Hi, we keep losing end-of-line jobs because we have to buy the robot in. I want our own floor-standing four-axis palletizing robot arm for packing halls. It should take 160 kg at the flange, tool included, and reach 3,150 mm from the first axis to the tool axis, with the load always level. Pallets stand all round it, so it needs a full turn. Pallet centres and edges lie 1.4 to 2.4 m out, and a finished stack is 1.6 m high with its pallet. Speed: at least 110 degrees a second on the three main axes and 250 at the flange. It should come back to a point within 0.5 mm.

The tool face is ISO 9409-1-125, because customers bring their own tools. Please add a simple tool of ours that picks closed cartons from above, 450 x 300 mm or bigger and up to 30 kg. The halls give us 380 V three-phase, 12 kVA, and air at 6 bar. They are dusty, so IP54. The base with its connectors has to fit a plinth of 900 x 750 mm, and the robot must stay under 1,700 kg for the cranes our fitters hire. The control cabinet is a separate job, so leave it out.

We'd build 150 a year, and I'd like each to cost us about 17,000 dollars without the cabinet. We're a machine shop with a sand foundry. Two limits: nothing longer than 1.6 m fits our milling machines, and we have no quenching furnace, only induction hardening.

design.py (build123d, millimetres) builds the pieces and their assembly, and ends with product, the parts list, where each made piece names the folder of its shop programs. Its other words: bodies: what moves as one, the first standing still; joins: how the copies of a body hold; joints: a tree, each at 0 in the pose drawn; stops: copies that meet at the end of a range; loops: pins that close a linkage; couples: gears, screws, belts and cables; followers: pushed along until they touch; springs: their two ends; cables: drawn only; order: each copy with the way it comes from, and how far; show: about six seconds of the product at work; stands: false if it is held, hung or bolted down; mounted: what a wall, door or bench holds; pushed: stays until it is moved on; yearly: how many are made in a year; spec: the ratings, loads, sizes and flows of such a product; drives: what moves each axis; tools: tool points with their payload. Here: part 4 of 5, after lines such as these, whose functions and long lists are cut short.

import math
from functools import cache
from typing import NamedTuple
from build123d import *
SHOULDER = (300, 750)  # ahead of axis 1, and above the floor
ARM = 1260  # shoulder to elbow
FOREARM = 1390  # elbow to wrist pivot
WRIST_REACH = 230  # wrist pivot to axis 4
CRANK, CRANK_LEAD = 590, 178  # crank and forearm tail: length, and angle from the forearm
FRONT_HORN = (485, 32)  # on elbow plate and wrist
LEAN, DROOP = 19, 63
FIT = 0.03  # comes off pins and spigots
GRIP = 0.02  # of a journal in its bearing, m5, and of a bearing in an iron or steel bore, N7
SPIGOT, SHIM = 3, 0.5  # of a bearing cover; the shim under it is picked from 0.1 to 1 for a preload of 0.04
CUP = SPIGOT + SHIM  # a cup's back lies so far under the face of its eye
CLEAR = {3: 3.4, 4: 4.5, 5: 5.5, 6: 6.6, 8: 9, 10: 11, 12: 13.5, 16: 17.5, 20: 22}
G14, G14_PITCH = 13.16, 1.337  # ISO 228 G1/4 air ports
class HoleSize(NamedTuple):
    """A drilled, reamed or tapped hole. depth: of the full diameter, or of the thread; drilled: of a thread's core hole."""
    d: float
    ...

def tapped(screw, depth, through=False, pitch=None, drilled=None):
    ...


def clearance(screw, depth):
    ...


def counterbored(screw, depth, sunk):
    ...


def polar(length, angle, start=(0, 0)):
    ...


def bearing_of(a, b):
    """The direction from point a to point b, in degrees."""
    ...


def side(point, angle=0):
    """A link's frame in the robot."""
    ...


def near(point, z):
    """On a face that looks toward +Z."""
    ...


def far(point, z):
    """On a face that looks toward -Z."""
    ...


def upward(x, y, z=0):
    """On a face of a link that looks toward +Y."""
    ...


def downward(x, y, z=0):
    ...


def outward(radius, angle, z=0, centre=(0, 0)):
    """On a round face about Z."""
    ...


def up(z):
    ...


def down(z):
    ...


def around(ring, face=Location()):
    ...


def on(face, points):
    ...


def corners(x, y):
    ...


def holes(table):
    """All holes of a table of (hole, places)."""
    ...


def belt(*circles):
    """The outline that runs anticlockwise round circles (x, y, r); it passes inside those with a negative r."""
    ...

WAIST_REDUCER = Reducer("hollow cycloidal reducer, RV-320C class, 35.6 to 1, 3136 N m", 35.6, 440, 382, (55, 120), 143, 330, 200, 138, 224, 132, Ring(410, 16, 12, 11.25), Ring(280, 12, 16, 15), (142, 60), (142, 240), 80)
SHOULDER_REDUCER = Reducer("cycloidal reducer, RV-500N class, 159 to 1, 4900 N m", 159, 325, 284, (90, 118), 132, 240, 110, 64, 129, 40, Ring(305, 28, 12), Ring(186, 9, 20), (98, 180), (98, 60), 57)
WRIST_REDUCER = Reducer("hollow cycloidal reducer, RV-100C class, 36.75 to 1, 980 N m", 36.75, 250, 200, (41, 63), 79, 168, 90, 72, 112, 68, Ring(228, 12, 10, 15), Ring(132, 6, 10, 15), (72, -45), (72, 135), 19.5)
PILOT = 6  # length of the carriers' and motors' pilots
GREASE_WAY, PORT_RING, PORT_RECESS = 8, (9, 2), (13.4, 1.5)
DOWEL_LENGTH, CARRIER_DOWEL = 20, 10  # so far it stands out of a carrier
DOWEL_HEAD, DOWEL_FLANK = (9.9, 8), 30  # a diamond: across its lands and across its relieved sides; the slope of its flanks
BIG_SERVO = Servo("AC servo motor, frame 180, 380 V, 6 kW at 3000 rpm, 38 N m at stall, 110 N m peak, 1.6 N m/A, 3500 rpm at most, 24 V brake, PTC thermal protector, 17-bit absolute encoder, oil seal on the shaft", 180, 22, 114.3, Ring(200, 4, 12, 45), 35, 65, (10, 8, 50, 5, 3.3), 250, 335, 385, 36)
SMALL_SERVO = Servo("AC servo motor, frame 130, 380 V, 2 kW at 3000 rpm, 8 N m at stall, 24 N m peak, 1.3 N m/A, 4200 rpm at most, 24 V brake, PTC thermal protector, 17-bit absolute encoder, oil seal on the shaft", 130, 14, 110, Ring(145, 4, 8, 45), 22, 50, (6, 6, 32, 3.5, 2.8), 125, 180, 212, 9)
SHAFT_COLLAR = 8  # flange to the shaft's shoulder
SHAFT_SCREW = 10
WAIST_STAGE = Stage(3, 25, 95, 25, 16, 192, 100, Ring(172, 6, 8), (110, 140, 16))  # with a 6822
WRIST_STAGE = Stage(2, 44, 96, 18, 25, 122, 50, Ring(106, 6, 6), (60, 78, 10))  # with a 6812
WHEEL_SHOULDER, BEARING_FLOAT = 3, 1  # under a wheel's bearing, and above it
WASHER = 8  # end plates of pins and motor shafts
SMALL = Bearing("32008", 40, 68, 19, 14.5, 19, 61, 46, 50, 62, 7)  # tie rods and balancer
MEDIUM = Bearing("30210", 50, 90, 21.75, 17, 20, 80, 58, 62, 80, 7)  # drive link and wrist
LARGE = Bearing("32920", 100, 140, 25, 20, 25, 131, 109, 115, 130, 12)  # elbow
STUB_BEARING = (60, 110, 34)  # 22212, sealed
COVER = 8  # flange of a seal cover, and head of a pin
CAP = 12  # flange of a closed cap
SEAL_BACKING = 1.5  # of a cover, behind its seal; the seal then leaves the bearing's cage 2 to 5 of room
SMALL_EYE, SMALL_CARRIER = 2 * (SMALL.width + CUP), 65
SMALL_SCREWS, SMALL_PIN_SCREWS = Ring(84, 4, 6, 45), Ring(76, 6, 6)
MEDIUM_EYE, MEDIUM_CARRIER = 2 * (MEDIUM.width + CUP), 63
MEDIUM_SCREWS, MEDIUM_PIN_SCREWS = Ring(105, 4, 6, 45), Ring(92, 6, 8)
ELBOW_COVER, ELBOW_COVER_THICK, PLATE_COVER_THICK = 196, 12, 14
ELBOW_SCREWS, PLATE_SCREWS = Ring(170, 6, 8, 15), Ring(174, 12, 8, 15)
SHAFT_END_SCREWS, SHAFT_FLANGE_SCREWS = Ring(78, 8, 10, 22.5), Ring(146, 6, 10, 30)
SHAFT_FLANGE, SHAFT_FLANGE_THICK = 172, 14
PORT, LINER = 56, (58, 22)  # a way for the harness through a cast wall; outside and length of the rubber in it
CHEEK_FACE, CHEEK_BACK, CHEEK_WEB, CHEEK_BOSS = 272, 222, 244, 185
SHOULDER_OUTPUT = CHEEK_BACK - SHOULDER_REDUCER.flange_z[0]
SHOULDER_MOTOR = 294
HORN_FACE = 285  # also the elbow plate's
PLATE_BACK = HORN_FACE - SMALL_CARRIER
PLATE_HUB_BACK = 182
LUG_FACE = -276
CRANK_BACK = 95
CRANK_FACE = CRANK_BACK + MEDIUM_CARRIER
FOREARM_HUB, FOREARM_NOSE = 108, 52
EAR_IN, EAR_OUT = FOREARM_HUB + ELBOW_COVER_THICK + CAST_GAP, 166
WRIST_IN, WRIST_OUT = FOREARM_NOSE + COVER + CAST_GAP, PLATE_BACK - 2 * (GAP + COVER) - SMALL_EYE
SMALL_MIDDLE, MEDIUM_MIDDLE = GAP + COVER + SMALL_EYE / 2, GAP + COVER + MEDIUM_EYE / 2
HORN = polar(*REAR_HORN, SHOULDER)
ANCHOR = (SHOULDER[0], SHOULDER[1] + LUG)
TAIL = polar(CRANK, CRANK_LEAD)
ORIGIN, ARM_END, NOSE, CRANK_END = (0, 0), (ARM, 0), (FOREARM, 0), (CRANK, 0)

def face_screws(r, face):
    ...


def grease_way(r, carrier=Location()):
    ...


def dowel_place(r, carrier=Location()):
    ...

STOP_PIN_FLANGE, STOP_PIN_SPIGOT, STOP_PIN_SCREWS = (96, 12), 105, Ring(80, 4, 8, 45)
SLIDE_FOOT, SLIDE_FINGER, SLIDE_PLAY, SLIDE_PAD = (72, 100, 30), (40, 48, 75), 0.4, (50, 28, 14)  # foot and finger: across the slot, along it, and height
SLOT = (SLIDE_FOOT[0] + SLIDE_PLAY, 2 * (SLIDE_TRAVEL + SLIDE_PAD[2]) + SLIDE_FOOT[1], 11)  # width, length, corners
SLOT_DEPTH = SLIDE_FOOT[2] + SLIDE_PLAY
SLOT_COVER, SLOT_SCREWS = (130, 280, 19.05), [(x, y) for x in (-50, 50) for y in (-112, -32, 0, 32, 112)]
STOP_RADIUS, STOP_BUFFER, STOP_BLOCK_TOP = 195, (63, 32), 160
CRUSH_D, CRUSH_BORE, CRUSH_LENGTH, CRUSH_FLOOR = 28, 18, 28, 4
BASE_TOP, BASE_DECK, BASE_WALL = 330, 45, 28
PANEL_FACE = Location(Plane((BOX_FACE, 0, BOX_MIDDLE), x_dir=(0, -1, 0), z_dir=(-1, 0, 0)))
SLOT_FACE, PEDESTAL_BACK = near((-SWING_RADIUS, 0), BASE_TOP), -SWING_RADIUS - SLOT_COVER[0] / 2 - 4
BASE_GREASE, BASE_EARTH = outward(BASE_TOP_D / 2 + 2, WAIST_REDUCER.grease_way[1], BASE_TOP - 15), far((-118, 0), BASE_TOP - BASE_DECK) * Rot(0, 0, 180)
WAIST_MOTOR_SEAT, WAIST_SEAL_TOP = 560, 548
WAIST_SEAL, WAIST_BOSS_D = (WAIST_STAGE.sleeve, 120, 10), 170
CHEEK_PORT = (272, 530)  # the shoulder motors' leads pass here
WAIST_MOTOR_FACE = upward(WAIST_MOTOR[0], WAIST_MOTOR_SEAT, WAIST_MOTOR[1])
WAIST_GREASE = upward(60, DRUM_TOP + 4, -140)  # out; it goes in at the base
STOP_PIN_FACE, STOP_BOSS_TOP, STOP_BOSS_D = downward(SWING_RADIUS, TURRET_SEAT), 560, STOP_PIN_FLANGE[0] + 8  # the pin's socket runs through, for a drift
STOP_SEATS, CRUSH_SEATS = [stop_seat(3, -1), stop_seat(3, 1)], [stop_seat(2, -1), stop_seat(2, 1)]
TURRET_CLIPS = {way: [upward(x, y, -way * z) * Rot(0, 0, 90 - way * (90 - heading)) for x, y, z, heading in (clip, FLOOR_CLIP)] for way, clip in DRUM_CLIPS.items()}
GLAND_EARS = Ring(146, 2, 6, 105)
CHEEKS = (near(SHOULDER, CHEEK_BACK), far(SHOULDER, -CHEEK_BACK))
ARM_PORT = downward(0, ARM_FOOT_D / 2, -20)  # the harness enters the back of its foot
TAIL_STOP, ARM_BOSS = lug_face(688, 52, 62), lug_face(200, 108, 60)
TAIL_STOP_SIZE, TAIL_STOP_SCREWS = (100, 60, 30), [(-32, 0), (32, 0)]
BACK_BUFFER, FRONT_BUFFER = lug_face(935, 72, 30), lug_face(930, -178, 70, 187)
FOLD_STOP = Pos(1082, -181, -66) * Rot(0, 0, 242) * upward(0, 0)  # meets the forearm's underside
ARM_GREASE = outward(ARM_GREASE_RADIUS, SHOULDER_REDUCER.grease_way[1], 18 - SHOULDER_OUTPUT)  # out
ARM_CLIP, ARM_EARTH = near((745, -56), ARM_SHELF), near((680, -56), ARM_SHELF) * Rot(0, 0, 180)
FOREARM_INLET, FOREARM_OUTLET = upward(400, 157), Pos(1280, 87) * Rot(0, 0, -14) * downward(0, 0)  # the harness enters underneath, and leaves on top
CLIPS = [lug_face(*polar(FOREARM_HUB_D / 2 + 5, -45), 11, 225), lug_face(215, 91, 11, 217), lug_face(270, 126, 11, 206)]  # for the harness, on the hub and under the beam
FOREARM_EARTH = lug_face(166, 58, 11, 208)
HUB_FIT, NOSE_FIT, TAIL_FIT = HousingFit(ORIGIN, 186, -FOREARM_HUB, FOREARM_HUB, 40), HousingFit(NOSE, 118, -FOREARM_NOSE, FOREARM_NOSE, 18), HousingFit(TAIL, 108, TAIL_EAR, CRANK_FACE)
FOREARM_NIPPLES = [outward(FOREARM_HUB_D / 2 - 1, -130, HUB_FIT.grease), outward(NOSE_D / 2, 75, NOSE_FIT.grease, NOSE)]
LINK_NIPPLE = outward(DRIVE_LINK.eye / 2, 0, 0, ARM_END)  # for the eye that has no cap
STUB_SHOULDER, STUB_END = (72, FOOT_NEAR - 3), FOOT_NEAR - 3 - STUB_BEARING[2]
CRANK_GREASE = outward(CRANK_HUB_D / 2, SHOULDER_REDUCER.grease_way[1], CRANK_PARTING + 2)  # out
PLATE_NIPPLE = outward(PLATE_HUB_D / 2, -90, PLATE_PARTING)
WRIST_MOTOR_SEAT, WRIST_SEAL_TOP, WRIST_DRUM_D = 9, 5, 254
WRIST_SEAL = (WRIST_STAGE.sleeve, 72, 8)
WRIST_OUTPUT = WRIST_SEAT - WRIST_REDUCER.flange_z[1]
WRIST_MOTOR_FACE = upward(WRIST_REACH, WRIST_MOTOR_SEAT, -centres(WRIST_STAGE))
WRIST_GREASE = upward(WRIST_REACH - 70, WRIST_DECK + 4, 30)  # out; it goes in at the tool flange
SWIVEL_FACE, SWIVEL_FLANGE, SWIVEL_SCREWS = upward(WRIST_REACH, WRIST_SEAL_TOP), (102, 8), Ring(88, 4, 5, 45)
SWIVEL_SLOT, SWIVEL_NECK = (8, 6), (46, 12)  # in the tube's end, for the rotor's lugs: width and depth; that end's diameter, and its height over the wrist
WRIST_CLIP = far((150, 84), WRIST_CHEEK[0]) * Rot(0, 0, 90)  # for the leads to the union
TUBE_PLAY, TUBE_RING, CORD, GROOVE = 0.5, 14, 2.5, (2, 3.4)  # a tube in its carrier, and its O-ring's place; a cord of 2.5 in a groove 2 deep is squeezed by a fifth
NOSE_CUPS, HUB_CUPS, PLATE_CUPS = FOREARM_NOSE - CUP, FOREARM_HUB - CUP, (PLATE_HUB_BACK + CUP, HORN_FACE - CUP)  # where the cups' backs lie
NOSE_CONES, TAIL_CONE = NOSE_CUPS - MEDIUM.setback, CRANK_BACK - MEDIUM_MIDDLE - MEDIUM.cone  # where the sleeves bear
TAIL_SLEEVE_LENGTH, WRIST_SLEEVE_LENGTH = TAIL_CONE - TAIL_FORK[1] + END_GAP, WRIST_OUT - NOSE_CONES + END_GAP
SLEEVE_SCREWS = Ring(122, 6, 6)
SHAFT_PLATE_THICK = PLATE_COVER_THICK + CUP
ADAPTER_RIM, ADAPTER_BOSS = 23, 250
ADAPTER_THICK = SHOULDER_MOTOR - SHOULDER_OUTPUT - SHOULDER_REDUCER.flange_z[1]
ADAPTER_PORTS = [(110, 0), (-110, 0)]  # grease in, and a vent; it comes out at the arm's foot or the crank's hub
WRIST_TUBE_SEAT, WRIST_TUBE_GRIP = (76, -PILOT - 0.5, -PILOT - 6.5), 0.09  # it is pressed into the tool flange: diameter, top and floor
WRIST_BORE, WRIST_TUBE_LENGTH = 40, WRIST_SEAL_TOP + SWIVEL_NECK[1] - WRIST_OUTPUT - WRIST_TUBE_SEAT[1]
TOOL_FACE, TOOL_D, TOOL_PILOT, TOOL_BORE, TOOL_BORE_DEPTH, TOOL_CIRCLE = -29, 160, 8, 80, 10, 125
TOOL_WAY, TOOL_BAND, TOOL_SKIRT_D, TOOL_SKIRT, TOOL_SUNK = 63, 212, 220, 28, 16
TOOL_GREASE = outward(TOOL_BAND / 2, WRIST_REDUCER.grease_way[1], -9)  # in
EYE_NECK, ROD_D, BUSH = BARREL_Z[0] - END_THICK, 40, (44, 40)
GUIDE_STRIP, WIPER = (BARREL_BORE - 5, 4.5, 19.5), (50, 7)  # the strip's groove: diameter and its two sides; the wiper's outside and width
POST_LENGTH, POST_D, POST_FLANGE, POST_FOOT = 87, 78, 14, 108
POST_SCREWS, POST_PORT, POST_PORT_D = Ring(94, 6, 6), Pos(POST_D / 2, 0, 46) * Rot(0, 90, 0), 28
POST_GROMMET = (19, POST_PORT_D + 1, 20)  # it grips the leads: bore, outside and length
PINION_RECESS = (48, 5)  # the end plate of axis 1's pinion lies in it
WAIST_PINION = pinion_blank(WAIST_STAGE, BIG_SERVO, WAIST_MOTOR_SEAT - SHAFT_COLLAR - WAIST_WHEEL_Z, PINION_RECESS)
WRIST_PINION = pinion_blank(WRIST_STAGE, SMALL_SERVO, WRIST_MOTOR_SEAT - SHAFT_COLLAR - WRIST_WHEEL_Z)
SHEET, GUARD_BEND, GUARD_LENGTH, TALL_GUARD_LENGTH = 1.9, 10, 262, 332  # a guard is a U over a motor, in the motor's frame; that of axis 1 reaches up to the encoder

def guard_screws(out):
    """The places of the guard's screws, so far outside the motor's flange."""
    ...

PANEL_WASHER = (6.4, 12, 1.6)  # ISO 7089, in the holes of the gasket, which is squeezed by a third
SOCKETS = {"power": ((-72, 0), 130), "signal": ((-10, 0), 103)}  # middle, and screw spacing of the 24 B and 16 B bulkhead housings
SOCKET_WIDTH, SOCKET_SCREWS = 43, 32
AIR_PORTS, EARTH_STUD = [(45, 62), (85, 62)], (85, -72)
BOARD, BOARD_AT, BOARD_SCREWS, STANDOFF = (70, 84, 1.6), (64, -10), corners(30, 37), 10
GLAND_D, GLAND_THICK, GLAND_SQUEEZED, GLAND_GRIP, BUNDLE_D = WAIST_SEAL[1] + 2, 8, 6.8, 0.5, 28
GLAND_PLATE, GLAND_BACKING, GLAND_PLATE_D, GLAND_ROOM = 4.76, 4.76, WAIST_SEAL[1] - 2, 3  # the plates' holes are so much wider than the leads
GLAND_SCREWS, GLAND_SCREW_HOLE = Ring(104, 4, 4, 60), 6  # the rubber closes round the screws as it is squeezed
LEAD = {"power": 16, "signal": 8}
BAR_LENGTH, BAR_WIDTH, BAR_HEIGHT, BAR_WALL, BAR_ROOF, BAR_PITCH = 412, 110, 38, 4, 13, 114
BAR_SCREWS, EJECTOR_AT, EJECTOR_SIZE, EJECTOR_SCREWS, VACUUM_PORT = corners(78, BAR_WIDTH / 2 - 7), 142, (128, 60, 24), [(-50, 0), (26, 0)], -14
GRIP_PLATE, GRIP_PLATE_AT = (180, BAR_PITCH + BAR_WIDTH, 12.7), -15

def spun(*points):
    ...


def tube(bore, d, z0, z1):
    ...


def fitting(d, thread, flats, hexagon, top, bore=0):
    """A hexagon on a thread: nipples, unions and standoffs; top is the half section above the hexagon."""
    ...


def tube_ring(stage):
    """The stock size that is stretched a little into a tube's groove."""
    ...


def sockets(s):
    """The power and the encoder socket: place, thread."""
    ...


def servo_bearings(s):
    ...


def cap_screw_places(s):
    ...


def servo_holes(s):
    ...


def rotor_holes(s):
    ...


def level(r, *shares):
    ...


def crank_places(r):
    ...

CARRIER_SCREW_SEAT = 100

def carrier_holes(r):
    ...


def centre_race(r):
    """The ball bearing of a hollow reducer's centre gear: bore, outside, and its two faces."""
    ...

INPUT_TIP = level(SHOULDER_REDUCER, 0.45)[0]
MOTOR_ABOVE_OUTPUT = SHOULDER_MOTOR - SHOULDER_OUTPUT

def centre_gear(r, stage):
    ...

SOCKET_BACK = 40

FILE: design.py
def bulkhead_socket(name):
    """A heavy-duty rectangular connector's housing, with its insert and the clamp that grips the leads behind it."""
    spacing = SOCKETS[name][1]
    with BuildPart() as socket:
        with BuildSketch():
            RectangleRounded(SOCKET_WIDTH, spacing + 10, 3)
            with Locations(*corners(SOCKET_SCREWS / 2, spacing / 2)):
                Circle(CLEAR[4] / 2, mode=Mode.SUBTRACT)
        extrude(amount=5)
        with BuildSketch():
            RectangleRounded(SOCKET_WIDTH, spacing - 10, 4)
        extrude(amount=29)
        with BuildSketch():
            RectangleRounded(34, spacing - 20, 3)
        extrude(amount=-18)
        with BuildSketch():
            RectangleRounded(26, spacing - 26, 3)
        extrude(amount=-SOCKET_BACK)
        with BuildSketch(Plane.XY.offset(29)):
            RectangleRounded(35, spacing - 18, 2)
            with GridLocations(11, 9, 2, int(spacing / 11)):
                Circle(1.25, mode=Mode.SUBTRACT)
        extrude(amount=-14, mode=Mode.SUBTRACT)
        with Locations((0, 0, 16)):  # the locking lever's pins
            Cylinder(3, SOCKET_WIDTH + 12, rotation=(0, 90, 0))
    return socket.part


EJECTOR_INLET = Pos(EJECTOR_SIZE[0] / 2 - 14, 0, EJECTOR_SIZE[2])
EJECTOR_RING, EJECTOR_RECESS = (20, 2), (24.4, 1.5)  # its O-ring is squeezed by a quarter
SWITCH_SOCKET, SWITCH_THREAD = near((-10, 0), EJECTOR_SIZE[2]) * Rot(0, 0, -90), 12  # of its valves and vacuum switch
VALVE_SIZE, EJECTOR_VALVES = (24, 10, 32), on(EJECTOR_INLET * Pos(-2, 0), [(0, 22), (0, -22)])  # supply and blow-off


def switch_socket():
    return spun((0, 0), (SWITCH_THREAD, 0), (SWITCH_THREAD, 16, 0.5), (8, 16), (8, 6), (0, 6))


def ejector_valve():
    with BuildPart() as valve:
        with BuildSketch():
            RectangleRounded(*VALVE_SIZE[:2], 1.5)
        extrude(amount=VALVE_SIZE[2])
        chamfer(valve.edges().group_by(Axis.Z)[-1], 1)
    return valve.part


def ejector():
    with BuildPart() as body:
        with BuildSketch():
            RectangleRounded(*EJECTOR_SIZE[:2], 6)
        extrude(amount=EJECTOR_SIZE[2])
        chamfer(body.edges().group_by(Axis.Z)[-1], 3)
        add([SWITCH_SOCKET * switch_socket(), *[place * ejector_valve() for place in EJECTOR_VALVES]])
        add(holes([(counterbored(5, EJECTOR_SIZE[2], 6), on(up(EJECTOR_SIZE[2]), EJECTOR_SCREWS)), (HoleSize(G14, 12), [EJECTOR_INLET]), (HoleSize(18, 10, counterbore=EJECTOR_RECESS), [far((VACUUM_PORT, 0), 0)]),
                   (HoleSize(7, EJECTOR_SIZE[0] - 14), [Pos(-EJECTOR_SIZE[0] / 2, 8, 10) * Rot(0, -90, 0)])]), mode=Mode.SUBTRACT)
    return body.part


SWIVEL_BODY, SWIVEL_STEM, SWIVEL_SPIGOT, SWIVEL_PORT_DEPTH = (64, 70), 30, 14, 10  # across its eight flats, and height; the spigot reaches so far under the flange
SWIVEL_PORTS, SWIVEL_SOCKETS = ([outward(SWIVEL_BODY[0] / 2, angle, z) for z in (28, 52)] for angle in (-90, 0))
SWIVEL_OUTLETS = {"air": -8, "switch": 8}  # x of the two push-in ports and of the two leads under its rotor, which lie as far to each side


def union_stator():
    (d, thick), (flats, height) = SWIVEL_FLANGE, SWIVEL_BODY
    with BuildPart() as stator:
        with BuildSketch():
            RegularPolygon(flats / 2, 8, major_radius=False, rotation=22.5)
        extrude(amount=height)
        chamfer(stator.edges().group_by(Axis.Z)[-1], 2)
        add([spun((0, 0), (d, 0, 0.5), (d, thick, 1), (0, thick)), *[place * switch_socket() for place in SWIVEL_SOCKETS]])
        room = (WRIST_STAGE.sleeve + 2, SWIVEL_NECK[1] + 2)
        add(spun((0, 0), (room[0], 0), room, (SWIVEL_STEM, room[1]), (SWIVEL_STEM, height - 5), (0, height - 5)), mode=Mode.SUBTRACT)
        add(holes([(clearance(SWIVEL_SCREWS.screw, thick), around(SWIVEL_SCREWS, up(thick))), (HoleSize(G14, SWIVEL_PORT_DEPTH), SWIVEL_PORTS)]), mode=Mode.SUBTRACT)
    return stator.part


def union_rotor():
    """Its spigot and its two lugs lie in the wrist tube with play, so that they only turn it."""
    d, stem, (neck, top) = WRIST_BORE - 0.4, SWIVEL_STEM - 2 * FIT, SWIVEL_NECK
    with BuildPart() as rotor:
        add(spun((0, -SWIVEL_SPIGOT), (d, -SWIVEL_SPIGOT, 1), (d, top + 1.9), (stem, top + 1.9), (stem, SWIVEL_BODY[1] - 5.1), (0, SWIVEL_BODY[1] - 5.1)))
        with BuildSketch(Plane.XY.offset(top)):
            Rectangle(neck, SWIVEL_SLOT[0] - 0.2)
        extrude(amount=0.5 - SWIVEL_SLOT[1])
    return rotor.part


NIPPLE_THREAD, PLUG_THREAD, UNION_THREAD, FITTING_THREAD, FITTING_TOP, STANDOFF_STUD = 5.5, 8, 24, 7, 21, 6
BACK_BUFFER_SIZE, BUFFER_STUD, ROD_STUD, PIVOT_NIPPLE_THREAD = (76, 38), 14, 50, 5


def grease_nipple():
    """DIN 71412 A, M10x1."""
    return fitting(10, NIPPLE_THREAD, 11, 3, [(7, 3), (4.5, 6), (6.5, 8), (4, 10.5)])


def pivot_nipple():
    """DIN 71412 A, M6."""
    return fitting(6, PIVOT_NIPPLE_THREAD, 7, 3, [(6, 3), (4.5, 6), (6.5, 8), (4, 10.5)])


def flush_plug():
    """DIN 906, M10x1."""
    with BuildPart() as plug:
        add(spun((0, -PLUG_THREAD), (10, -PLUG_THREAD, 0.5), (10, 0, 0.5), (0, 0)))
        with BuildSketch():
            RegularPolygon(2.5, 6, major_radius=False)
        extrude(amount=-4, mode=Mode.SUBTRACT)
    return plug.part


def screw_plug():
    """DIN 908, M10x1."""
    with BuildPart() as plug:
        add(spun((0, -PLUG_THREAD), (10, -PLUG_THREAD, 0.5), (10, 0), (14, 0), (14, 3, 0.5), (0, 3)))
        with BuildSketch(Plane.XY.offset(3)):
            RegularPolygon(2.5, 6, major_radius=False)
        extrude(amount=-5, mode=Mode.SUBTRACT)
    return plug.part


def air_union():
    return fitting(16, UNION_THREAD, 19, 6, [(14, 6), (14, 18)], 8)


def air_fitting():
    return fitting(G14, FITTING_THREAD, 16, 5.5, [(13.8, 5.5), (13.8, FITTING_TOP)], 8)


STANDOFF_HOLES = [(tapped(3, 6), [up(STANDOFF)])]


def standoff():
    with BuildPart() as post:
        add(fitting(3, STANDOFF_STUD, 5.5, STANDOFF - 0.3, [(5.4, STANDOFF - 0.3), (5, STANDOFF)]))
        add(holes(STANDOFF_HOLES), mode=Mode.SUBTRACT)
    return post.part


def buffer(d, height):
    """A groove round its waist lets it fold."""
    return spun((0, -BUFFER_STUD), (10, -BUFFER_STUD, 1), (10, 0), (d, 0), (d, height / 2 - 4), (d - 6, height / 2), (d, height / 2 + 4), (d, height, 3), (0, height))


def ring_buffer(d, height):
    """It is stretched over the crush sleeve."""
    return spun((CRUSH_D - 0.5, 0, 1), (d, 0), (d, height / 2 - 4), (d - 6, height / 2), (d, height / 2 + 4), (d, height, 3), (CRUSH_D - 0.5, height, 1))


def slide_pad():
    with BuildPart() as block:
        Box(*SLIDE_PAD, align=(Align.CENTER, Align.CENTER, Align.MIN))
    return block.part


def rod_wiper():
    """In a steel case; its lip looks along +Z."""
    d, width = WIPER
    return spun((ROD_D + 2, 0), (d + 0.1, 0, 0.5), (d + 0.1, width), (ROD_D + 4, width), (ROD_D + 1, width + 3), (ROD_D - FIT, width + 3), (ROD_D + 2, width - 2))


def dowel():
    """ISO 2338, 10 x 20."""
    return spun((0, 0), (10, 0, 1), (10, DOWEL_LENGTH, 1), (0, DOWEL_LENGTH))


def diamond_dowel():
    """Its round shank is pressed into a carrier. Its head is relieved along X, which points at the pilot beside it: the pilot centres, and the pin only clocks."""
    (lands, relieved), neck = DOWEL_HEAD, DOWEL_LENGTH - CARRIER_DOWEL
    tip = relieved / 2 / math.tan(math.radians(DOWEL_FLANK))
    with BuildPart() as pin:
        add(spun((0, 0), (10 + GRIP, 0, 1), (10 + GRIP, neck), (lands, neck), (lands, DOWEL_LENGTH, 1), (0, DOWEL_LENGTH)))
        with BuildSketch(Plane.XY.offset(neck)):
            Circle(lands)
            Polygon((relieved / 2, 0), (0, tip), (-relieved / 2, 0), (0, -tip), align=None, mode=Mode.SUBTRACT)
        extrude(amount=CARRIER_DOWEL, mode=Mode.SUBTRACT)
    return pin.part


TERMINAL_PALM, TERMINAL_END, LOCK_WASHER = 1.7, (18, 0, 2.75), 1.6


def earth_lug():
    """A ring terminal for 6 mm2 and M6; the wire leaves along X."""
    with BuildPart() as terminal:
        extrude(belt((0, 0, 5), (11, 0, 2.5)), amount=TERMINAL_PALM)
        Cylinder(3.2, 10, mode=Mode.SUBTRACT)
        with BuildSketch(Plane.YZ.offset(TERMINAL_END[0])):
            with Locations(TERMINAL_END[1:]):
                Circle(2.7)
                Circle(1.9, mode=Mode.SUBTRACT)
        extrude(amount=-8)
    return terminal.part


def lock_washer():
    """DIN 127 B, M6, pressed flat."""
    return tube(6.1, 11.8, 0, LOCK_WASHER)


LINER_BORE = 48


def liner(bore, d=LINER[0], length=LINER[1]):
    """A slit rubber bush for a port."""
    return spun((bore, 0, 1.5), (d, 0, 1.5), (d, length, 1.5), (bore, length, 1.5))


def clip_middle(bore):
    return (0, bore / 2 + 12, bore / 2 + CLIP_BAND)


CLIP_BAND, LEAD_CLIP = 2, LEAD["power"] + LEAD["signal"]
CLIP_MIDDLE, LEAD_CLIP_MIDDLE = clip_middle(BUNDLE_D), clip_middle(LEAD_CLIP)


def harness_clip(bore):
    """A P-clip; its screw is at the origin, and the harness runs along X."""
    _, reach, height = clip_middle(bore)
    with BuildPart() as clip:
        with BuildSketch(Plane.YZ):
            with Locations((-7, 0)):
                Rectangle(reach + 7, CLIP_BAND, align=Align.MIN)
            with Locations((reach, height)):
                Circle(bore / 2 + CLIP_BAND - 0.2)
                Circle(bore / 2, mode=Mode.SUBTRACT)
        extrude(amount=7.5, both=True)
        Cylinder(CLEAR[6] / 2, 10, mode=Mode.SUBTRACT)
    return clip.part


# ---------------------------------------------------------------- where the links stand
ELBOW = polar(ARM, 90 - LEAN, SHOULDER)
WRIST = polar(FOREARM, -DROOP, ELBOW)
CRANK_PIVOT, FRONT_PIVOT = polar(CRANK, CRANK_LEAD - DROOP, SHOULDER), polar(*FRONT_HORN, ELBOW)
BALANCER_Z, BALANCER_WAY = LUG_FACE - SMALL_MIDDLE, bearing_of(ELBOW, ANCHOR)
FRAME = {
    "base": Location(),
    "stop slide": SLOT_FACE * up(-SLOT_DEPTH + SLIDE_PLAY / 4),
    "turret": side(ORIGIN),
    "lower arm": side(SHOULDER, 90 - LEAN),
    "crank": side(SHOULDER, CRANK_LEAD - DROOP),
    "forearm": side(ELBOW, -DROOP),
    "drive link": side(CRANK_PIVOT, 90 - LEAN) * up(CRANK_BACK - MEDIUM_MIDDLE),
    "elbow plate": side(ELBOW),
    "rear rod": side(HORN, 90 - LEAN) * up(HORN_FACE + SMALL_MIDDLE),
    "front rod": side(FRONT_PIVOT, -DROOP) * up(PLATE_BACK - SMALL_MIDDLE),
    "wrist": side(WRIST),
    "flange": side(WRIST) * upward(WRIST_REACH, WRIST_OUTPUT),
    "balancer barrel": side(ELBOW, BALANCER_WAY) * up(BALANCER_Z),
    "balancer rod": side(ANCHOR, BALANCER_WAY + 180) * up(BALANCER_Z),
}
WAIST, BALANCER = up(BASE_TOP), FRAME["balancer barrel"] * Rot(0, 90, 0)
POST_FRAME, SWIVEL = FRAME["flange"] * down(TOOL_FACE), FRAME["wrist"] * SWIVEL_FACE
BARS = [POST_FRAME * Pos(0, way * BAR_PITCH / 2, POST_LENGTH + GRIP_PLATE[2]) for way in (1, -1)]
EJECTORS = [bar * far((EJECTOR_AT, 0), 0) for bar in BARS]
PANEL = PANEL_FACE * up(PANEL_WASHER[2])
EARTH = PANEL * far(EARTH_STUD, 0) * Rot(0, 0, 180)
MOTORS = {  # the plugs are on their -Y side
    1: FRAME["turret"] * WAIST_MOTOR_FACE * Rot(0, 0, 90),
    2: FRAME["turret"] * far(SHOULDER, -SHOULDER_MOTOR) * Rot(0, 0, 180),
    3: FRAME["turret"] * near(SHOULDER, SHOULDER_MOTOR),
    4: FRAME["wrist"] * WRIST_MOTOR_FACE * Rot(0, 0, -90),
}
SERVOS = {1: BIG_SERVO, 2: BIG_SERVO, 3: BIG_SERVO, 4: SMALL_SERVO}


def xyz(frame, point=(0, 0, 0)):
    return [round(v, 4) for v in (frame * Pos(*point)).position]


def toward(frame, way=(0, 0, 1)):
    return [round(v, 6) for v in ((frame * Pos(*way)).position - frame.position).normalized()]


# ---------------------------------------------------------------- the pieces
ORANGE, BLACK, BLACKENED, STEEL, SILVER, BLUE = "#d9731c paint", "black paint", "blackened steel", "ground steel", "aluminium", "#232c8c paint"
IRON, C45, ALLOY, MILD, STRUCTURAL, ALUMINIUM = "ductile iron", "steel C45", "alloy steel 42CrMo4", "mild steel S235", "structural steel S355", "aluminium 6061-T6"
MADE = [
    (IRON, BLACK, ["Base", "Rear rod", "Front rod"]),
    (IRON, ORANGE, ["Turret", "Lower arm", "Crank", "Drive link"]),
    ("aluminium A356", ORANGE, ["Forearm", "Elbow plate", "Wrist"]),
    (C45, BLACKENED, ["Rod cover", "Link cover", "Hub cover", "Plate cover", "Rod cap", "Rear rod cap", "Link cap", "Small plate", "Medium plate", "Stub plate", "Wrist plate", "Shaft plate",
                      "Nose spacer", "Hub spacer", "Plate spacer", "Adapter", "Tool flange"]),
    ("cast iron", "cast iron", ["Piston"]),
    (ALLOY, BLACKENED, ["Rod pin", "Crank pin", "Tail pin", "Wrist pin", "Elbow flange", "Stop slide"]),
    (ALLOY, ORANGE, ["Lug pin"]),
    (ALLOY, STEEL, ["Elbow shaft", "Tail sleeve", "Wrist sleeve", "Elbow sleeve"]),
    (C45, STEEL, ["Waist tube", "Wrist tube"]),
    ("hardened shaft steel", "chrome", ["Balancer rod"]),
    (C45, ORANGE, ["Barrel head", "Barrel foot", "Balancer eye"]),
    (MILD, BLACK, ["Barrel", "Motor guard", "Tall guard", "Hatch", "Panel", "Floor plate", "Gland plate", "Gland backing"]),
    (MILD, BLACKENED, ["Crush sleeve"]),
    (STRUCTURAL, BLACKENED, ["Stop pin"]),
    (STRUCTURAL, BLACK, ["Slot cover"]),
    ("spring steel", BLACK, ["Outer spring", "Inner spring"]),
    (ALLOY, STEEL, ["Waist wheel", "Waist pinion", "Wrist wheel", "Wrist pinion"]),
    (ALUMINIUM, SILVER, ["Hub housing", "Nose housing", "Tail housing", "Post", "Gripper plate"]),
    ("aluminium 6063-T6", SILVER, ["Gripper bar"]),
    (ALUMINIUM, BLUE, ["Bar cap"]),
    ("foam", "dark grey foam", ["Foam pad", "Panel gasket", "Floor gasket"]),
    ("rubber NBR", "black rubber", ["Bar gasket", "Harness gland"]),
    ("acetal (POM)", "white plastic", ["Spring guide", "Tube liner"]),
    ("FR4", "green plastic", ["Battery board"]),
]
PIECES = {name: {"folder": name.lower().replace(" ", "_"), "material": material, "finish": finish} for material, finish, names in MADE for name in names}


def bought(name, what, material, finish, grams, threads=()):
    PIECES[name] = {"bought": what, "material": material, "finish": finish, "grams": round(grams, 1), **({"threads": list(threads)} if threads else {})}


def thread(male, d, pitch, z0, z1, frame=Location()):
    return {"male": male, "d": d, "pitch": pitch, "from": xyz(frame * up(z0)), "to": xyz(frame * up(z1))}


def seal_name(shaft, d, *_):
    return f"Lip seal {shaft}x{d}"


def threads_of(table):
    return [thread(False, hole.d, hole.pitch, 0, -hole.depth, place) for hole, places in table if hole.pitch for place in places]


for size, s in (("Large", BIG_SERVO), ("Small", SMALL_SERVO)):
    for part, material, finish, share, threads in (
            ("frame", "aluminium", BLACK, 0.27, threads_of(servo_holes(s)) + [thread(True, d, 1, 16, 2, place) for place, d in sockets(s)]), ("stator", "electrical steel and copper", "copper", 0.38, ()),
            ("rotor", "steel", STEEL, 0.22, threads_of(rotor_holes(s))), ("brake", "steel", "zinc steel", 0.095, ()), ("encoder", "plastic", "grey plastic", 0.01, ()),
            ("bearing", "bearing steel", STEEL, 0.011, ()), ("key", C45, STEEL, 0.001, ()), ("O-ring", "rubber NBR", "black rubber", 0.0002, ()), ("cap screw", "steel", "zinc steel", 0.0001, ()),
            ("seal", "rubber NBR", "black rubber", 0.0003, ())):
        bought(f"{size} motor {part}", s.name, material, finish, 1000 * share * s.kilograms, threads)

for size, r, stage in (("Waist", WAIST_REDUCER, WAIST_STAGE), ("Shoulder", SHOULDER_REDUCER, None), ("Wrist", WRIST_REDUCER, WRIST_STAGE)):
    for part, material, finish, share, threads in (
            ("reducer case", "steel", BLACK, 0.33, ()), ("reducer carrier", "steel", BLACKENED, 0.39, threads_of(carrier_holes(r))), ("main bearing", "bearing steel", STEEL, 0.023, ()),
            ("cycloid disc", "bearing steel", STEEL, 0.065, ()), ("crankshaft", "steel", STEEL, 0.014, ()), ("reducer seal", "rubber NBR", "black rubber", 0.004, ()),
            ("reducer O-ring", "rubber NBR", "black rubber", 0.0002, ()), ("input gear", "steel", STEEL, 0.055 if stage else 0.02, threads_of(centre_gear(r, stage).table) if stage else ())):
        bought(f"{size} {part}", r.name, material, finish, 1000 * share * r.kilograms, threads)
    if stage:
        bought(f"{size} centre bearing", r.name, "bearing steel", STEEL, 5 * r.kilograms)
for b, grams in ((SMALL, 280), (MEDIUM, 540), (LARGE, 1140)):
    for part, share in (("Cup", 0.33), ("Cone", 0.67)):
        bought(f"{part} {b.name}", f"precision tapered roller bearing {b.name} P5, bore {b.bore}, outside {b.outside}", "bearing steel 100Cr6", STEEL, share * grams)
    bought(f"Shim {b.name}", f"bearing shim {b.shim} x {b.outside}, from a set of 0.1 to 1", "steel", STEEL, (b.outside ** 2 - b.shim ** 2) * SHIM / 162)
for shaft, d, width in (SMALL.lip_seal, MEDIUM.lip_seal, LARGE.lip_seal, WAIST_SEAL, WRIST_SEAL):
    bought(seal_name(shaft, d), f"rotary shaft seal {shaft} x {d} x {width}, type A, nbr", "rubber", "black rubber", (d * d - shaft * shaft) * width / 600)
for name, kind, sizes, grams in (("Stub", "sealed spherical roller bearing 22212-2RS", STUB_BEARING, 1300), ("Waist wheel", "deep groove ball bearing 6822", WAIST_STAGE.bearing, 500),
                                 ("Wrist wheel", "deep groove ball bearing 6812", WRIST_STAGE.bearing, 110)):
    for part, share in (("outer", 0.57), ("inner", 0.43)):
        bought(f"{name} bearing {part} ring", f"{kind}, {' x '.join(map(str, sizes))}", "bearing steel 100Cr6", STEEL, share * grams)
for part, d, what, grams in (("Power", 28, "7 poles, 46 A, 80 A for 10 s", 170), ("Encoder", 20, "12 poles", 120), ("Switch", SWITCH_THREAD, "5 poles", 24)):
    bought(f"{part} plug", f"right-angle circular plug, keyed, {what}, IP67", "zinc", "black plastic", grams, [thread(False, d, 1, 2, 16)])
bought("Power socket", "heavy-duty bulkhead connector 24 B, 9 poles of 70 A, 12 of 20 A and earth, with cable clamp, IP65", "aluminium", "grey paint", 330)
bought("Signal socket", "heavy-duty bulkhead connector 16 B, 72 poles of 10 A, with cable clamp, IP65", "aluminium", "grey paint", 250)
bought("Air union", "push-in bulkhead union M16x1.5, 8 mm tube, 10 bar", "brass", "nickel", 34, [thread(True, 16, 1.5, 0, -UNION_THREAD)])
bought("Air fitting", "push-in pneumatic fitting G1/4, 8 mm tube, straight, 10 bar", "brass", "nickel", 22, [thread(True, G14, G14_PITCH, 0, -FITTING_THREAD)])
EJECTOR = "compact multistage vacuum ejector, 6 bar, 350 l/min, with supply valve (normally open), blow-off valve (normally shut), non-return valve, silencer and vacuum switch, 24 V 3 W, M12 plug of 5 poles"
bought("Ejector", EJECTOR, "PA6-GF30", "#232c8c plastic", 356, [thread(False, G14, G14_PITCH, 0, -12, EJECTOR_INLET), thread(True, SWITCH_THREAD, 1, 16, 2, SWITCH_SOCKET)])
UNION = "rotary union with slip ring, flange 102, 2 air passages of 6 mm for 10 bar, 12 rings of 24 V 2 A, 100 rpm, IP65"
bought("Rotary union stator", UNION, "aluminium", BLACK, 700,
       [thread(False, G14, G14_PITCH, 0, -SWIVEL_PORT_DEPTH, port) for port in SWIVEL_PORTS] + [thread(True, SWITCH_THREAD, 1, 16, 2, place) for place in SWIVEL_SOCKETS])
bought("Rotary union rotor", UNION, "stainless steel", STEEL, 450)
bought("Grease nipple", "short cone-head lubricating nipple, thread M10x1", "zinc steel", "zinc steel", 6, [thread(True, 10, 1, 0, -NIPPLE_THREAD)])
bought("Grease plug", "screw plug DIN908 M10x1, steel, hexagon socket 5", MILD, "zinc steel", 7, [thread(True, 10, 1, 0, -PLUG_THREAD)])
bought("Flush plug", "taper screw plug DIN906 M10x1, steel, hexagon socket 5", MILD, "zinc steel", 4, [thread(True, 10, 1, 0, -PLUG_THREAD)])
bought("Pivot nipple", "short cone-head lubricating nipple, thread M6", "zinc steel", "zinc steel", 3, [thread(True, 6, 1, 0, -PIVOT_NIPPLE_THREAD)])
bought("Standoff", "brass board pillar, M3 stud and M3 hole, 10 high", "brass", "brass", 2.2, [thread(True, 3, 0.5, 0, -STANDOFF_STUD), *threads_of(STANDOFF_HOLES)])
bought("Earth lug", "bare ring terminal 6 mm2, M6", "copper", "tin", 1.9)
bought("Lock washer", "spring lock washer M6, DIN 127 B, 6.1 x 11.8 x 1.6", "spring steel", "zinc steel", 1)
for name, (d, height) in (("Buffer", BACK_BUFFER_SIZE), ("Stop buffer", STOP_BUFFER)):
    bought(name, f"polyurethane stop buffer {d} x {height}, stud M10", "polyurethane", "#b5b04a plastic", d * d * height / 900, [thread(True, 10, 1.5, 0, -BUFFER_STUD)])
bought("Ring buffer", "polyurethane hollow spring 63 x 32, for a pin of 28", "polyurethane rubber", "#b5b04a plastic", 95)
bought("Slide pad", "polyurethane stop pad 50 x 28 x 14", "polyurethane", "#b5b04a plastic", 24)
bought("Tail stop", "polyurethane stop pad 100 x 60 x 30, bonded to a steel plate of 10 with two holes for M8", "polyurethane and steel", "#8a4a1c plastic", 560)
for name, bore in (("Harness clip", BUNDLE_D), ("Lead clip", LEAD_CLIP)):
    bought(name, f"cushioned loop clamp for a bundle of {bore} mm, hole for M6", "zinc steel", "black rubber", bore / 2)
for name, hole, bore, grams in (("Port liner", PORT, LINER_BORE, 22), ("Bundle grommet", PORT, BUNDLE_D, 52), ("Post grommet", POST_PORT_D, POST_GROMMET[0], 9)):
    bought(name, f"slit rubber cable grommet for a wall with a hole of {hole}, bore {bore}", "rubber", "black rubber", grams)
bought("Rod bush", "wrapped composite bush 40 x 44 x 40", "steel, bronze and PTFE", "bronze", 80)
bought("Rod wiper", "polyurethane rod wiper 40 x 50 x 7/10 in a steel case", "polyurethane", "black rubber", 16)
bought("Guide strip", "piston guide strip 15 x 2.5, PTFE with bronze, cut for a bore of 220", "PTFE", "bronze", 78)
PIECES["Guide strip"]["flexible"] = True  # it comes off a roll
bought("Diamond dowel", f"diamond locating pin, hardened, {DOWEL_LENGTH} long, shank 10 p6, head {DOWEL_HEAD[0]} x {CARRIER_DOWEL}", "steel", STEEL, 10)
PIECES["Rod stud"], PIECES["Dowel"] = {"bought": f"ROD M20x{ROD_STUD}"}, {"bought": "ISO2338 10x20"}
PIECES["Panel washer"] = {"bought": "ISO7089 M6"}
for name, (bore, cord) in (("Waist tube", (tube_ring(WAIST_STAGE), CORD)), ("Wrist tube", (tube_ring(WRIST_STAGE), CORD)), ("Ejector", EJECTOR_RING), ("Port", PORT_RING)):
    PIECES[f"{name} O-ring"] = {"bought": f"ORING {bore}x{cord}"}

# ---------------------------------------------------------------- copies, in the order of their assembly
PLACES, BODIES, JOINS = {}, {"base": []}, []


def copies(body, name, *places):
    """Adds copies of a piece to a body, and gives their names."""
    known = PLACES.setdefault(name, [])
    names = [f"{name}-{len(known) + k + 1}" for k in range(len(places))]
    known += places
    BODIES.setdefault(body, []).extend(names)
    return names


def newest(name):
    return f"{name}-{len(PLACES[name])}"


def step(names, frame, travel, way=(0, 0, 1)):
    return {"put": names, "from": toward(frame, way), "travel": travel}


def first(body, name, place=None):
    return {"put": copies(body, name, place or FRAME[body])}


def put(body, name, place, travel, way=(0, 0, 1), join=None):
    """One piece, which comes along the given way of its own frame. join: (piece, how)."""
    names = copies(body, name, place)
    if join:
        JOINS.append([names[0], newest(join[0]), join[1]])
    return step(names, place, travel, way)


# Every screw goes in with an anaerobic compound that locks and seals its thread and head; "joins" doesn't list it
def screws(body, d, length, places, sunk=False, travel=None):
    name = f"{'Sunk' if sunk else 'Cap'} screw M{d}x{length}"
    PIECES[name] = {"bought": f"{'ISO10642' if sunk else 'ISO4762'} M{d}x{length}", "finish": BLACKENED}
    return step(copies(body, name, *places), places[0], travel or length + 5)


def aside(name, steps, frame, travel, way=(0, 0, 1)):
    """A group that is built on the bench, and then put in."""
    return [{"group": name, "steps": steps}, step([f"@{name}"], frame, travel, way)]


def held_end(body, plate, face, length=25):
    return [put(body, plate, face, 30), screws(body, SHAFT_SCREW, length, [face * up(WASHER)], True)]


def bearings(b, eye, housing, pin, middle, width, spacer=None):
    """Two taper roller bearings, face to face, and their shims, in the newest housing; eye and pin are the bodies of cups and cones."""
    steps, half = [], width / 2 - CUP
    for face in (middle * up(half), middle * down(-half)):
        if spacer and steps:
            steps.append(put(pin, spacer, face * up(b.width - 2 * half), width))
        steps.append(step(copies(eye, f"Cup {b.name}", face * down(0)) + copies(pin, f"Cone {b.name}", face * down(0)), face, 50))
        JOINS.append([newest(f"Cup {b.name}"), newest(housing), "press"])
        steps.append(put(eye, f"Shim {b.name}", face, 20))
    return steps


def sealed(body, b, cover, face):
    """A cover with its lip seal, screwed to an eye. The lip looks outward: it keeps dirt out, and lets old grease by."""
    ring, thick = {"Rod cover": (SMALL_SCREWS, COVER), "Link cover": (MEDIUM_SCREWS, COVER), "Hub cover": (ELBOW_SCREWS, ELBOW_COVER_THICK), "Plate cover": (PLATE_SCREWS, PLATE_COVER_THICK - 9)}[cover]
    floor = (PLATE_COVER_THICK if cover == "Plate cover" else thick) - SEAL_BACKING
    parts = [first(body, cover, face), put(body, seal_name(*b.lip_seal), face * up(floor - b.seal_width), 30, (0, 0, -1), (cover, "press"))]
    return [*aside(f"sealed {newest(cover)}", parts, face, 30), screws(body, ring.screw, 25 if cover == "Hub cover" else 20, around(ring, face * up(thick)), cover != "Plate cover")]


def eye_steps(body, housing, b, middle, pin, covers):
    """Fills a link's eye; covers: the sides (1, -1) where a pin passes."""
    width, cover = 2 * (b.width + CUP), "Rod cover" if b is SMALL else "Link cover"
    steps = bearings(b, body, housing, pin, middle, width)
    for way in covers:
        steps += sealed(body, b, cover, middle * (up if way > 0 else down)(way * width / 2))
    return steps


def pin_steps(body, pin, face, travel):
    ring = SMALL_PIN_SCREWS if pin in ("Rod pin", "Lug pin") else MEDIUM_PIN_SCREWS
    return [put(body, pin, face, travel), screws(body, ring.screw, 20 if ring.screw == 6 else 25, around(ring, face * up(COVER)), True)]


def nipple(body, place):
    return put(body, "Pivot nipple", place, 15)


def earthed(body, place, length=12):
    """A ring terminal under a lock washer; its seat and thread are masked from the paint."""
    return [put(body, "Earth lug", place, 20), put(body, "Lock washer", place * up(TERMINAL_PALM), 20), screws(body, 6, length, [place * up(TERMINAL_PALM + LOCK_WASHER)])]


def clipped(body, face, clip="Harness clip"):
    return [put(body, clip, FRAME[body] * face, 20), screws(body, 6, 12, [FRAME[body] * face * up(CLIP_BAND)])]


def carrier_fittings(body, size, r, carrier):
    """The O-ring of a carrier's grease way, and its dowel."""
    return [put(body, "Port O-ring", grease_way(r, carrier) * down(PORT_RECESS[1] / 2), 15),
            put(body, "Diamond dowel", dowel_place(r, carrier) * Rot(0, 0, r.dowel[1]) * down(DOWEL_LENGTH - CARRIER_DOWEL), 20, join=(f"{size} reducer carrier", "press"))]


def capped(eye, pin, cap, face):
    """Closes an overhung pivot; face is the eye's outer one."""
    b, plate, ring = (MEDIUM, "Medium plate", MEDIUM_SCREWS) if cap == "Link cap" else (SMALL, "Small plate", SMALL_SCREWS)
    return [*held_end(pin, plate, face * up(-CUP - b.setback)), put(eye, cap, face, 30), screws(eye, ring.screw, 20, around(ring, face * up(CAP)), True), nipple(eye, face * up(CAP))]


def greased(body, inlet, outlet):
    return [put(body, "Grease nipple", inlet, 20), put(body, "Grease plug", outlet, 20)]


def lined(body, name, port):
    """Presses a rubber bush into a port of the body's casting, from outside; the port looks inward."""
    return put(body, name, FRAME[body] * port, 30, (0, 0, -1), (body.capitalize(), "press"))


def reducer(size, r, case_body, case, carrier_body, carrier):
    return (copies(case_body, f"{size} reducer case", case) + copies(case_body, f"{size} reducer seal", case) + copies(case_body, f"{size} reducer O-ring", case)
            + copies(case_body, f"{size} main bearing", *[case * up(z) for z in level(r, 0.16, 0.73)]) + copies(carrier_body, f"{size} reducer carrier", carrier)
            + copies(carrier_body, f"{size} cycloid disc", *[carrier * up(z) for z in level(r, 0.32, 0.57)]) + copies(carrier_body, f"{size} crankshaft", *[carrier * p for p in crank_places(r)]))


def motor(axis, body, turn=0):
    """A servo motor; turn: how its shaft stands."""
    s, frame, size = SERVOS[axis], MOTORS[axis], "Small" if axis == 4 else "Large"
    names = [name for part in ("frame", "stator", "brake", "encoder", "O-ring", "seal") for name in copies(body, f"{size} motor {part}", frame)]
    names += copies(body, f"{size} motor bearing", *[frame * up(z) for z in servo_bearings(s)])
    names += copies(body, f"{size} motor cap screw", *[frame * p for p in cap_screw_places(s)])
    return {"put": names + [name for part in ("rotor", "key") for name in copies(f"rotor {axis}", f"{size} motor {part}", frame * Rot(0, 0, turn))]}


def plugs(axis):
    """Where a motor's power and encoder plug sit, with their threads."""
    return [(MOTORS[axis] * place, d) for place, d in sockets(SERVOS[axis])]


def mounted(axis, body, steps, length):
    """Puts a motor with its pinion on, and screws, guards and plugs it."""
    s, frame = SERVOS[axis], MOTORS[axis]
    steps = [*aside(f"motor {axis}", steps, frame, 150), screws(body, s.screws.screw, length, around(s.screws, frame * up(s.flange)))]
    if s is BIG_SERVO:
        places = [frame * p for p in guard_screws(SHEET)]
        steps += [put(body, "Tall guard" if axis == 1 else "Motor guard", frame, 390), screws(body, 6, 12, places[:2]), screws(body, 6, 12, places[2:3]), screws(body, 6, 12, places[3:])]
    return steps + [put(body, name, place, 25) for name, (place, _) in zip(("Power plug", "Encoder plug"), plugs(axis))]


def geared(axis, size, r, stage, frame, case_body, carrier_body, wheel_screws):
    """A hollow reducer with the wheel on its centre gear, turned so that a tooth points at the motor. The wheel first lies flat on the press, and takes its bearing."""
    middle, shaft = frame.position, MOTORS[axis].position
    hub = frame * Rot(0, 0, bearing_of((middle.X, middle.Y), (shaft.X, shaft.Y)))
    wheel, body = hub * up(r.length + stage.lift), f"centre gear {axis}"
    seat = wheel * up(stage.width + WHEEL_SHOULDER)
    pressed = [first(body, f"{size} wheel", wheel), step(copies(case_body, f"{size} wheel bearing outer ring", seat) + copies(body, f"{size} wheel bearing inner ring", seat), seat, 30)]
    steps = [{"put": reducer(size, r, case_body, frame, carrier_body, frame) + copies(carrier_body, f"{size} centre bearing", frame * up(centre_race(r)[2])) + copies(body, f"{size} input gear", hub)},
             *aside(f"{size.lower()} wheel", pressed, wheel, 30), screws(body, stage.screws.screw, wheel_screws, around(stage.screws, wheel * up(stage.width)), True),
             *carrier_fittings(carrier_body, size, r, frame)]
    JOINS.extend([[f"{size} wheel bearing inner ring-1", f"{size} wheel-1", "press"], [f"{size} wheel bearing outer ring-1", newest(case_body.capitalize()), "press"]])
    return steps


def pinioned(axis, size, stage, body, middle, blank, length, recess=0):
    """A motor with its pinion, turned so that a gap points at the wheel."""
    seen = (MOTORS[axis].inverse() * middle).position
    turn = bearing_of(ORIGIN, (seen.X, seen.Y)) + 180 / stage.pinion
    pinion = MOTORS[axis] * Rot(0, 0, turn) * up(-SHAFT_COLLAR - max(p[1] for p in blank.section))
    return [motor(axis, body, turn), put(f"rotor {axis}", f"{size} pinion", pinion, 80, (0, 0, -1)), *held_end(f"rotor {axis}", "Small plate", pinion * down(recess), length)]


def crush_stop(seat):
    return [put("turret", "Crush sleeve", seat, 20), screws("turret", 8, 20, [seat * up(CRUSH_FLOOR)], travel=50), put("turret", "Ring buffer", seat, 40, join=("Crush sleeve", "press"))]


def axis_1():
    """The reducer is bolted under the turret, and both are lowered on to the base."""
    r, turret, tube_frame = WAIST_REDUCER, FRAME["turret"], WAIST * up(-PILOT)
    waist = [first("turret", "Turret"), *aside("waist reducer", geared(1, "Waist", r, WAIST_STAGE, WAIST, "turret", "base", 40), WAIST, 120, (0, 0, -1)),
             screws("turret", 12, 80, around(r.case_screws, WAIST * down(r.flange_z[0]))),
             *aside("waist tube", [first("base", "Waist tube", tube_frame), put("base", "Tube liner", tube_frame, 250, join=("Waist tube", "press")),
                                   put("base", "Waist tube O-ring", tube_frame * up(TUBE_RING), 230)], tube_frame, 250, (0, 0, -1)),
             screws("base", 6, 20, around(SLEEVE_SCREWS, tube_frame * down(-8))),
             put("turret", seal_name(*WAIST_SEAL), down(WAIST_SEAL_TOP - 0.5), 30, (0, 0, -1), ("Turret", "press")),
             put("turret", "Stop pin", turret * STOP_PIN_FACE, 120), screws("turret", 8, 30, around(STOP_PIN_SCREWS, turret * STOP_PIN_FACE * up(STOP_PIN_FLANGE[1]))),
             *[put("turret", "Stop buffer", turret * seat, 20) for seat in STOP_SEATS], *[s for seat in CRUSH_SEATS for s in crush_stop(turret * seat)],
             *[s for faces in TURRET_CLIPS.values() for face in faces for s in clipped("turret", face, "Lead clip")]]
    ends = [SLOT_FACE * Rot(0, 0, turn) * downward(0, SLOT[1] / 2, SLIDE_PAD[1] / 2 - SLOT_DEPTH) for turn in (0, 180)]
    stop = [first("base", "Base"), *[put("base", "Slide pad", end, 20, join=("Base", "glue")) for end in ends], put("stop slide", "Stop slide", FRAME["stop slide"], 40),
            put("base", "Slot cover", SLOT_FACE, 90), screws("base", 12, 40, on(SLOT_FACE * up(SLOT_COVER[2]), SLOT_SCREWS), True)]
    lid = up(WAIST_MOTOR_SEAT)
    gland = [first("turret", "Gland backing", lid * up(-GLAND_SQUEEZED - GLAND_BACKING)), put("turret", "Harness gland", lid * up(-(GLAND_SQUEEZED + GLAND_THICK) / 2), 20, join=("Turret", "press")),
             put("turret", "Gland plate", lid, 20), screws("turret", GLAND_SCREWS.screw, 16, around(GLAND_SCREWS, lid * up(GLAND_PLATE)))]
    return [*stop, put("base", "Grease nipple", BASE_GREASE, 20), *earthed("base", BASE_EARTH), *aside("waist", waist, WAIST, 100),
            screws("base", 16, 70, face_screws(r, down(BASE_TOP - BASE_DECK))),
            *aside("gland", gland, lid, 600), screws("turret", 6, 12, around(GLAND_EARS, lid * up(GLAND_PLATE)), travel=600),
            *mounted(1, "turret", pinioned(1, "Waist", WAIST_STAGE, "turret", WAIST, WAIST_PINION, 30, PINION_RECESS[1]), 40), put("turret", "Grease plug", turret * WAIST_GREASE, 20),
            *[lined("turret", "Port liner", port) for port in (far(CHEEK_PORT, CHEEK_WEB), near(CHEEK_PORT, -CHEEK_WEB))],
            *pin_steps("turret", "Lug pin", turret * near(ANCHOR, LUG_FACE + SMALL_CARRIER), 130)]


def shoulder_drive(axis, cheek_face, body, carrier):
    r, case = SHOULDER_REDUCER, FRAME["turret"] * cheek_face * up(-SHOULDER_REDUCER.flange_z[0])
    adapter, gear_frame, rotor = case * up(r.flange_z[1]), MOTORS[axis] * up(-MOTOR_ABOVE_OUTPUT), f"rotor {axis}"
    return [*aside(f"reducer {axis}", [{"put": reducer("Shoulder", r, "turret", case, body, carrier)}, *carrier_fittings(body, "Shoulder", r, carrier)], case, 180),
            screws(body, r.face_screws.screw, 130, face_screws(r, carrier * up(CARRIER_SCREW_SEAT))),
            put("turret", "Adapter", adapter, 50), screws("turret", 12, 80, around(r.case_screws, adapter * up(ADAPTER_RIM))), *greased("turret", *on(adapter * up(ADAPTER_THICK), ADAPTER_PORTS)),
            *mounted(axis, "turret", [motor(axis, "turret"), put(rotor, "Shoulder input gear", gear_frame, 80, (0, 0, -1)), screws(rotor, SHAFT_SCREW, 55, [gear_frame * down(INPUT_TIP)])], 40)]


def shoulder():
    """Lower arm and crank are put together, lowered between the cheeks, and caught by the two reducers."""
    arm, crank_frame = FRAME["lower arm"], FRAME["crank"]
    seat = crank_frame * up(STUB_END)
    crank = [first("crank", "Crank"), step(copies("lower arm", "Stub bearing outer ring", seat) + copies("crank", "Stub bearing inner ring", seat), seat, 30, (0, 0, -1)), *held_end("crank", "Stub plate", seat * down(0)),
             put("crank", "Flush plug", crank_frame * CRANK_GREASE * up(-1), 15)]
    limbs = [first("lower arm", "Lower arm"), put("lower arm", "Tail stop", arm * TAIL_STOP, 30), screws("lower arm", 8, 20, on(arm * TAIL_STOP * up(TAIL_STOP_SIZE[2] - 20), TAIL_STOP_SCREWS)),
             put("lower arm", "Buffer", arm * BACK_BUFFER, 30), *[put("lower arm", "Stop buffer", arm * face, 30) for face in (FRONT_BUFFER, FOLD_STOP)],
             put("lower arm", "Flush plug", arm * ARM_GREASE * up(-1), 15), *clipped("lower arm", ARM_CLIP), *earthed("lower arm", arm * ARM_EARTH),
             lined("lower arm", "Bundle grommet", ARM_PORT * up(-3)), *aside("crank", crank, arm, 60)]
    JOINS.extend([["Stub bearing inner ring-1", "Crank-1", "press"], ["Stub bearing outer ring-1", "Lower arm-1", "press"]])
    return [*aside("limbs", limbs, arm, 700, (1, 0, 0)), *shoulder_drive(2, CHEEKS[1], "lower arm", arm * down(-SHOULDER_OUTPUT)), *shoulder_drive(3, CHEEKS[0], "crank", crank_frame * up(SHOULDER_OUTPUT))]


def elbow():
    """The forearm is hung in the fork; the shaft comes from the far side, and the elbow plate goes on its near end."""
    fore, plate, shaft = FRAME["forearm"], FRAME["elbow plate"], FRAME["lower arm"] * Pos(*ARM_END)
    forearm = [first("forearm", "Forearm"),
               *[put("forearm", name, fore * near(fit.point, fit.z1), fit.z1 - fit.z0 + 10, join=("Forearm", "press")) for name, fit in (("Hub housing", HUB_FIT), ("Nose housing", NOSE_FIT), ("Tail housing", TAIL_FIT))],
               *bearings(LARGE, "forearm", "Hub housing", "lower arm", fore, 2 * FOREARM_HUB, "Hub spacer"),
               *sealed("forearm", LARGE, "Hub cover", fore * up(FOREARM_HUB)), *sealed("forearm", LARGE, "Hub cover", fore * down(-FOREARM_HUB)),
               *bearings(MEDIUM, "forearm", "Nose housing", "wrist", fore * Pos(*NOSE), 2 * FOREARM_NOSE, "Nose spacer"),
               *sealed("forearm", MEDIUM, "Link cover", fore * near(NOSE, FOREARM_NOSE)), *sealed("forearm", MEDIUM, "Link cover", fore * far(NOSE, -FOREARM_NOSE)),
               lined("forearm", "Port liner", FOREARM_INLET * up(-4)), lined("forearm", "Bundle grommet", FOREARM_OUTLET * up(-4)),
               *[nipple("forearm", fore * place) for place in FOREARM_NIPPLES], *earthed("forearm", fore * FOREARM_EARTH)]
    for face in CLIPS:
        forearm += clipped("forearm", face)
    flange, end = shaft * down(-EAR_OUT), shaft * up(PLATE_CUPS[1])
    axle = [first("lower arm", "Elbow shaft", shaft), put("lower arm", "Elbow flange", flange, 30), screws("lower arm", 10, 30, around(SHAFT_END_SCREWS, flange * up(SHAFT_FLANGE_THICK)))]
    hub = [first("elbow plate", "Elbow plate"), *bearings(LARGE, "elbow plate", "Elbow plate", "lower arm", plate * up((HORN_FACE + PLATE_HUB_BACK) / 2), HORN_FACE - PLATE_HUB_BACK, "Plate spacer"),
           *sealed("elbow plate", LARGE, "Hub cover", plate * down(PLATE_HUB_BACK)), *sealed("elbow plate", LARGE, "Plate cover", plate * up(HORN_FACE)), put("elbow plate", "Grease nipple", plate * PLATE_NIPPLE, 20)]
    return [*aside("forearm", forearm, fore, 400, (0, 1, 0)), *aside("elbow axle", axle, flange, 480), screws("lower arm", 10, 30, around(SHAFT_FLANGE_SCREWS, flange * up(SHAFT_FLANGE_THICK)), True),
            put("lower arm", "Elbow sleeve", shaft * up(HUB_CUPS), 200), *aside("elbow plate", hub, plate, 140), put("lower arm", "Shaft plate", end, 30),
            screws("lower arm", 10, 25, around(SHAFT_END_SCREWS, end * up(SHAFT_PLATE_THICK - 11)))]


def axis_4():
    """The wrist is built on the bench, and pinned to the forearm."""
    r, wrist, output = WRIST_REDUCER, FRAME["wrist"], FRAME["flange"]
    tube_frame = output * up(WRIST_TUBE_SEAT[1])
    flange = [first("flange", "Tool flange", output), put("flange", "Wrist tube", tube_frame, 50, join=("Tool flange", "press")), put("flange", "Wrist tube O-ring", tube_frame * up(TUBE_RING), 170),
              put("flange", "Grease nipple", output * TOOL_GREASE, 20)]
    bench = [first("wrist", "Wrist"), *aside("wrist reducer", geared(4, "Wrist", r, WRIST_STAGE, output, "wrist", "flange", 30), output, 90, (0, 0, -1)),
             screws("wrist", 10, 40, around(r.case_screws, output * down(r.flange_z[0]))),
             *aside("tool flange", flange, output, 180, (0, 0, -1)), screws("flange", 10, 25, face_screws(r, output * down(TOOL_FACE + TOOL_SUNK))),
             put("wrist", seal_name(*WRIST_SEAL), wrist * upward(WRIST_REACH, 0) * down(WRIST_SEAL_TOP - 0.5), 30, (0, 0, -1), ("Wrist", "press")),
             *mounted(4, "wrist", pinioned(4, "Wrist", WRIST_STAGE, "wrist", output, WRIST_PINION, 25), 30), put("wrist", "Grease plug", wrist * WRIST_GREASE, 20),
             step(copies("wrist", "Rotary union stator", SWIVEL) + copies("flange", "Rotary union rotor", SWIVEL), SWIVEL, 40), screws("wrist", 5, 16, around(SWIVEL_SCREWS, SWIVEL * up(SWIVEL_FLANGE[1]))),
             *[put("wrist", "Air fitting", SWIVEL * port, 15) for port in SWIVEL_PORTS], *[put("wrist", "Switch plug", SWIVEL * place, 20) for place in SWIVEL_SOCKETS], *clipped("wrist", WRIST_CLIP, "Lead clip")]
    return [*aside("wrist", bench, wrist, 200, (1, 0, 0)), *pin_steps("wrist", "Wrist pin", wrist * up(WRIST_OUT), 330),
            put("wrist", "Wrist sleeve", wrist * down(-NOSE_CONES), 130), *held_end("wrist", "Wrist plate", wrist * down(-NOSE_CONES - WRIST_SLEEVE_LENGTH))]

def drive_link():
    link, fore = FRAME["drive link"], FRAME["forearm"]
    start = first("drive link", "Drive link")
    low, high = eye_steps("drive link", "Drive link", MEDIUM, link, "crank", [1]), eye_steps("drive link", "Drive link", MEDIUM, link * Pos(*ARM_END), "forearm", [1, -1])
    seat = fore * far(TAIL, TAIL_CONE)
    return [*aside("drive link", [start, *low, *high, nipple("drive link", link * LINK_NIPPLE)], link, 300, (0, 1, 0)), *pin_steps("crank", "Crank pin", FRAME["crank"] * near(CRANK_END, CRANK_FACE), 130),
            *capped("drive link", "crank", "Link cap", link * down(-MEDIUM_EYE / 2)), *pin_steps("forearm", "Tail pin", fore * near(TAIL, CRANK_FACE), 200),
            put("forearm", "Tail sleeve", seat, 80), *held_end("forearm", "Medium plate", seat * up(TAIL_SLEEVE_LENGTH))]


def tie_rod(body, length, cap, ends):
    """ends: for each eye the body that carries its pin, the pin's place, and the side (1, -1) that the pin comes from."""
    rod, name = FRAME[body], body.capitalize()
    bench, after = [first(body, name)], []
    for x, (carrier, face, way) in zip((0, length), ends):
        bench += eye_steps(body, name, SMALL, rod * Pos(x, 0), carrier, [way])
        after += [*pin_steps(carrier, "Rod pin", FRAME[carrier] * face, 125), *capped(body, carrier, cap, rod * (far if way > 0 else near)((x, 0), -way * SMALL_EYE / 2))]
    return [*aside(body, bench, rod, 200, (0, 1, 0)), *after]
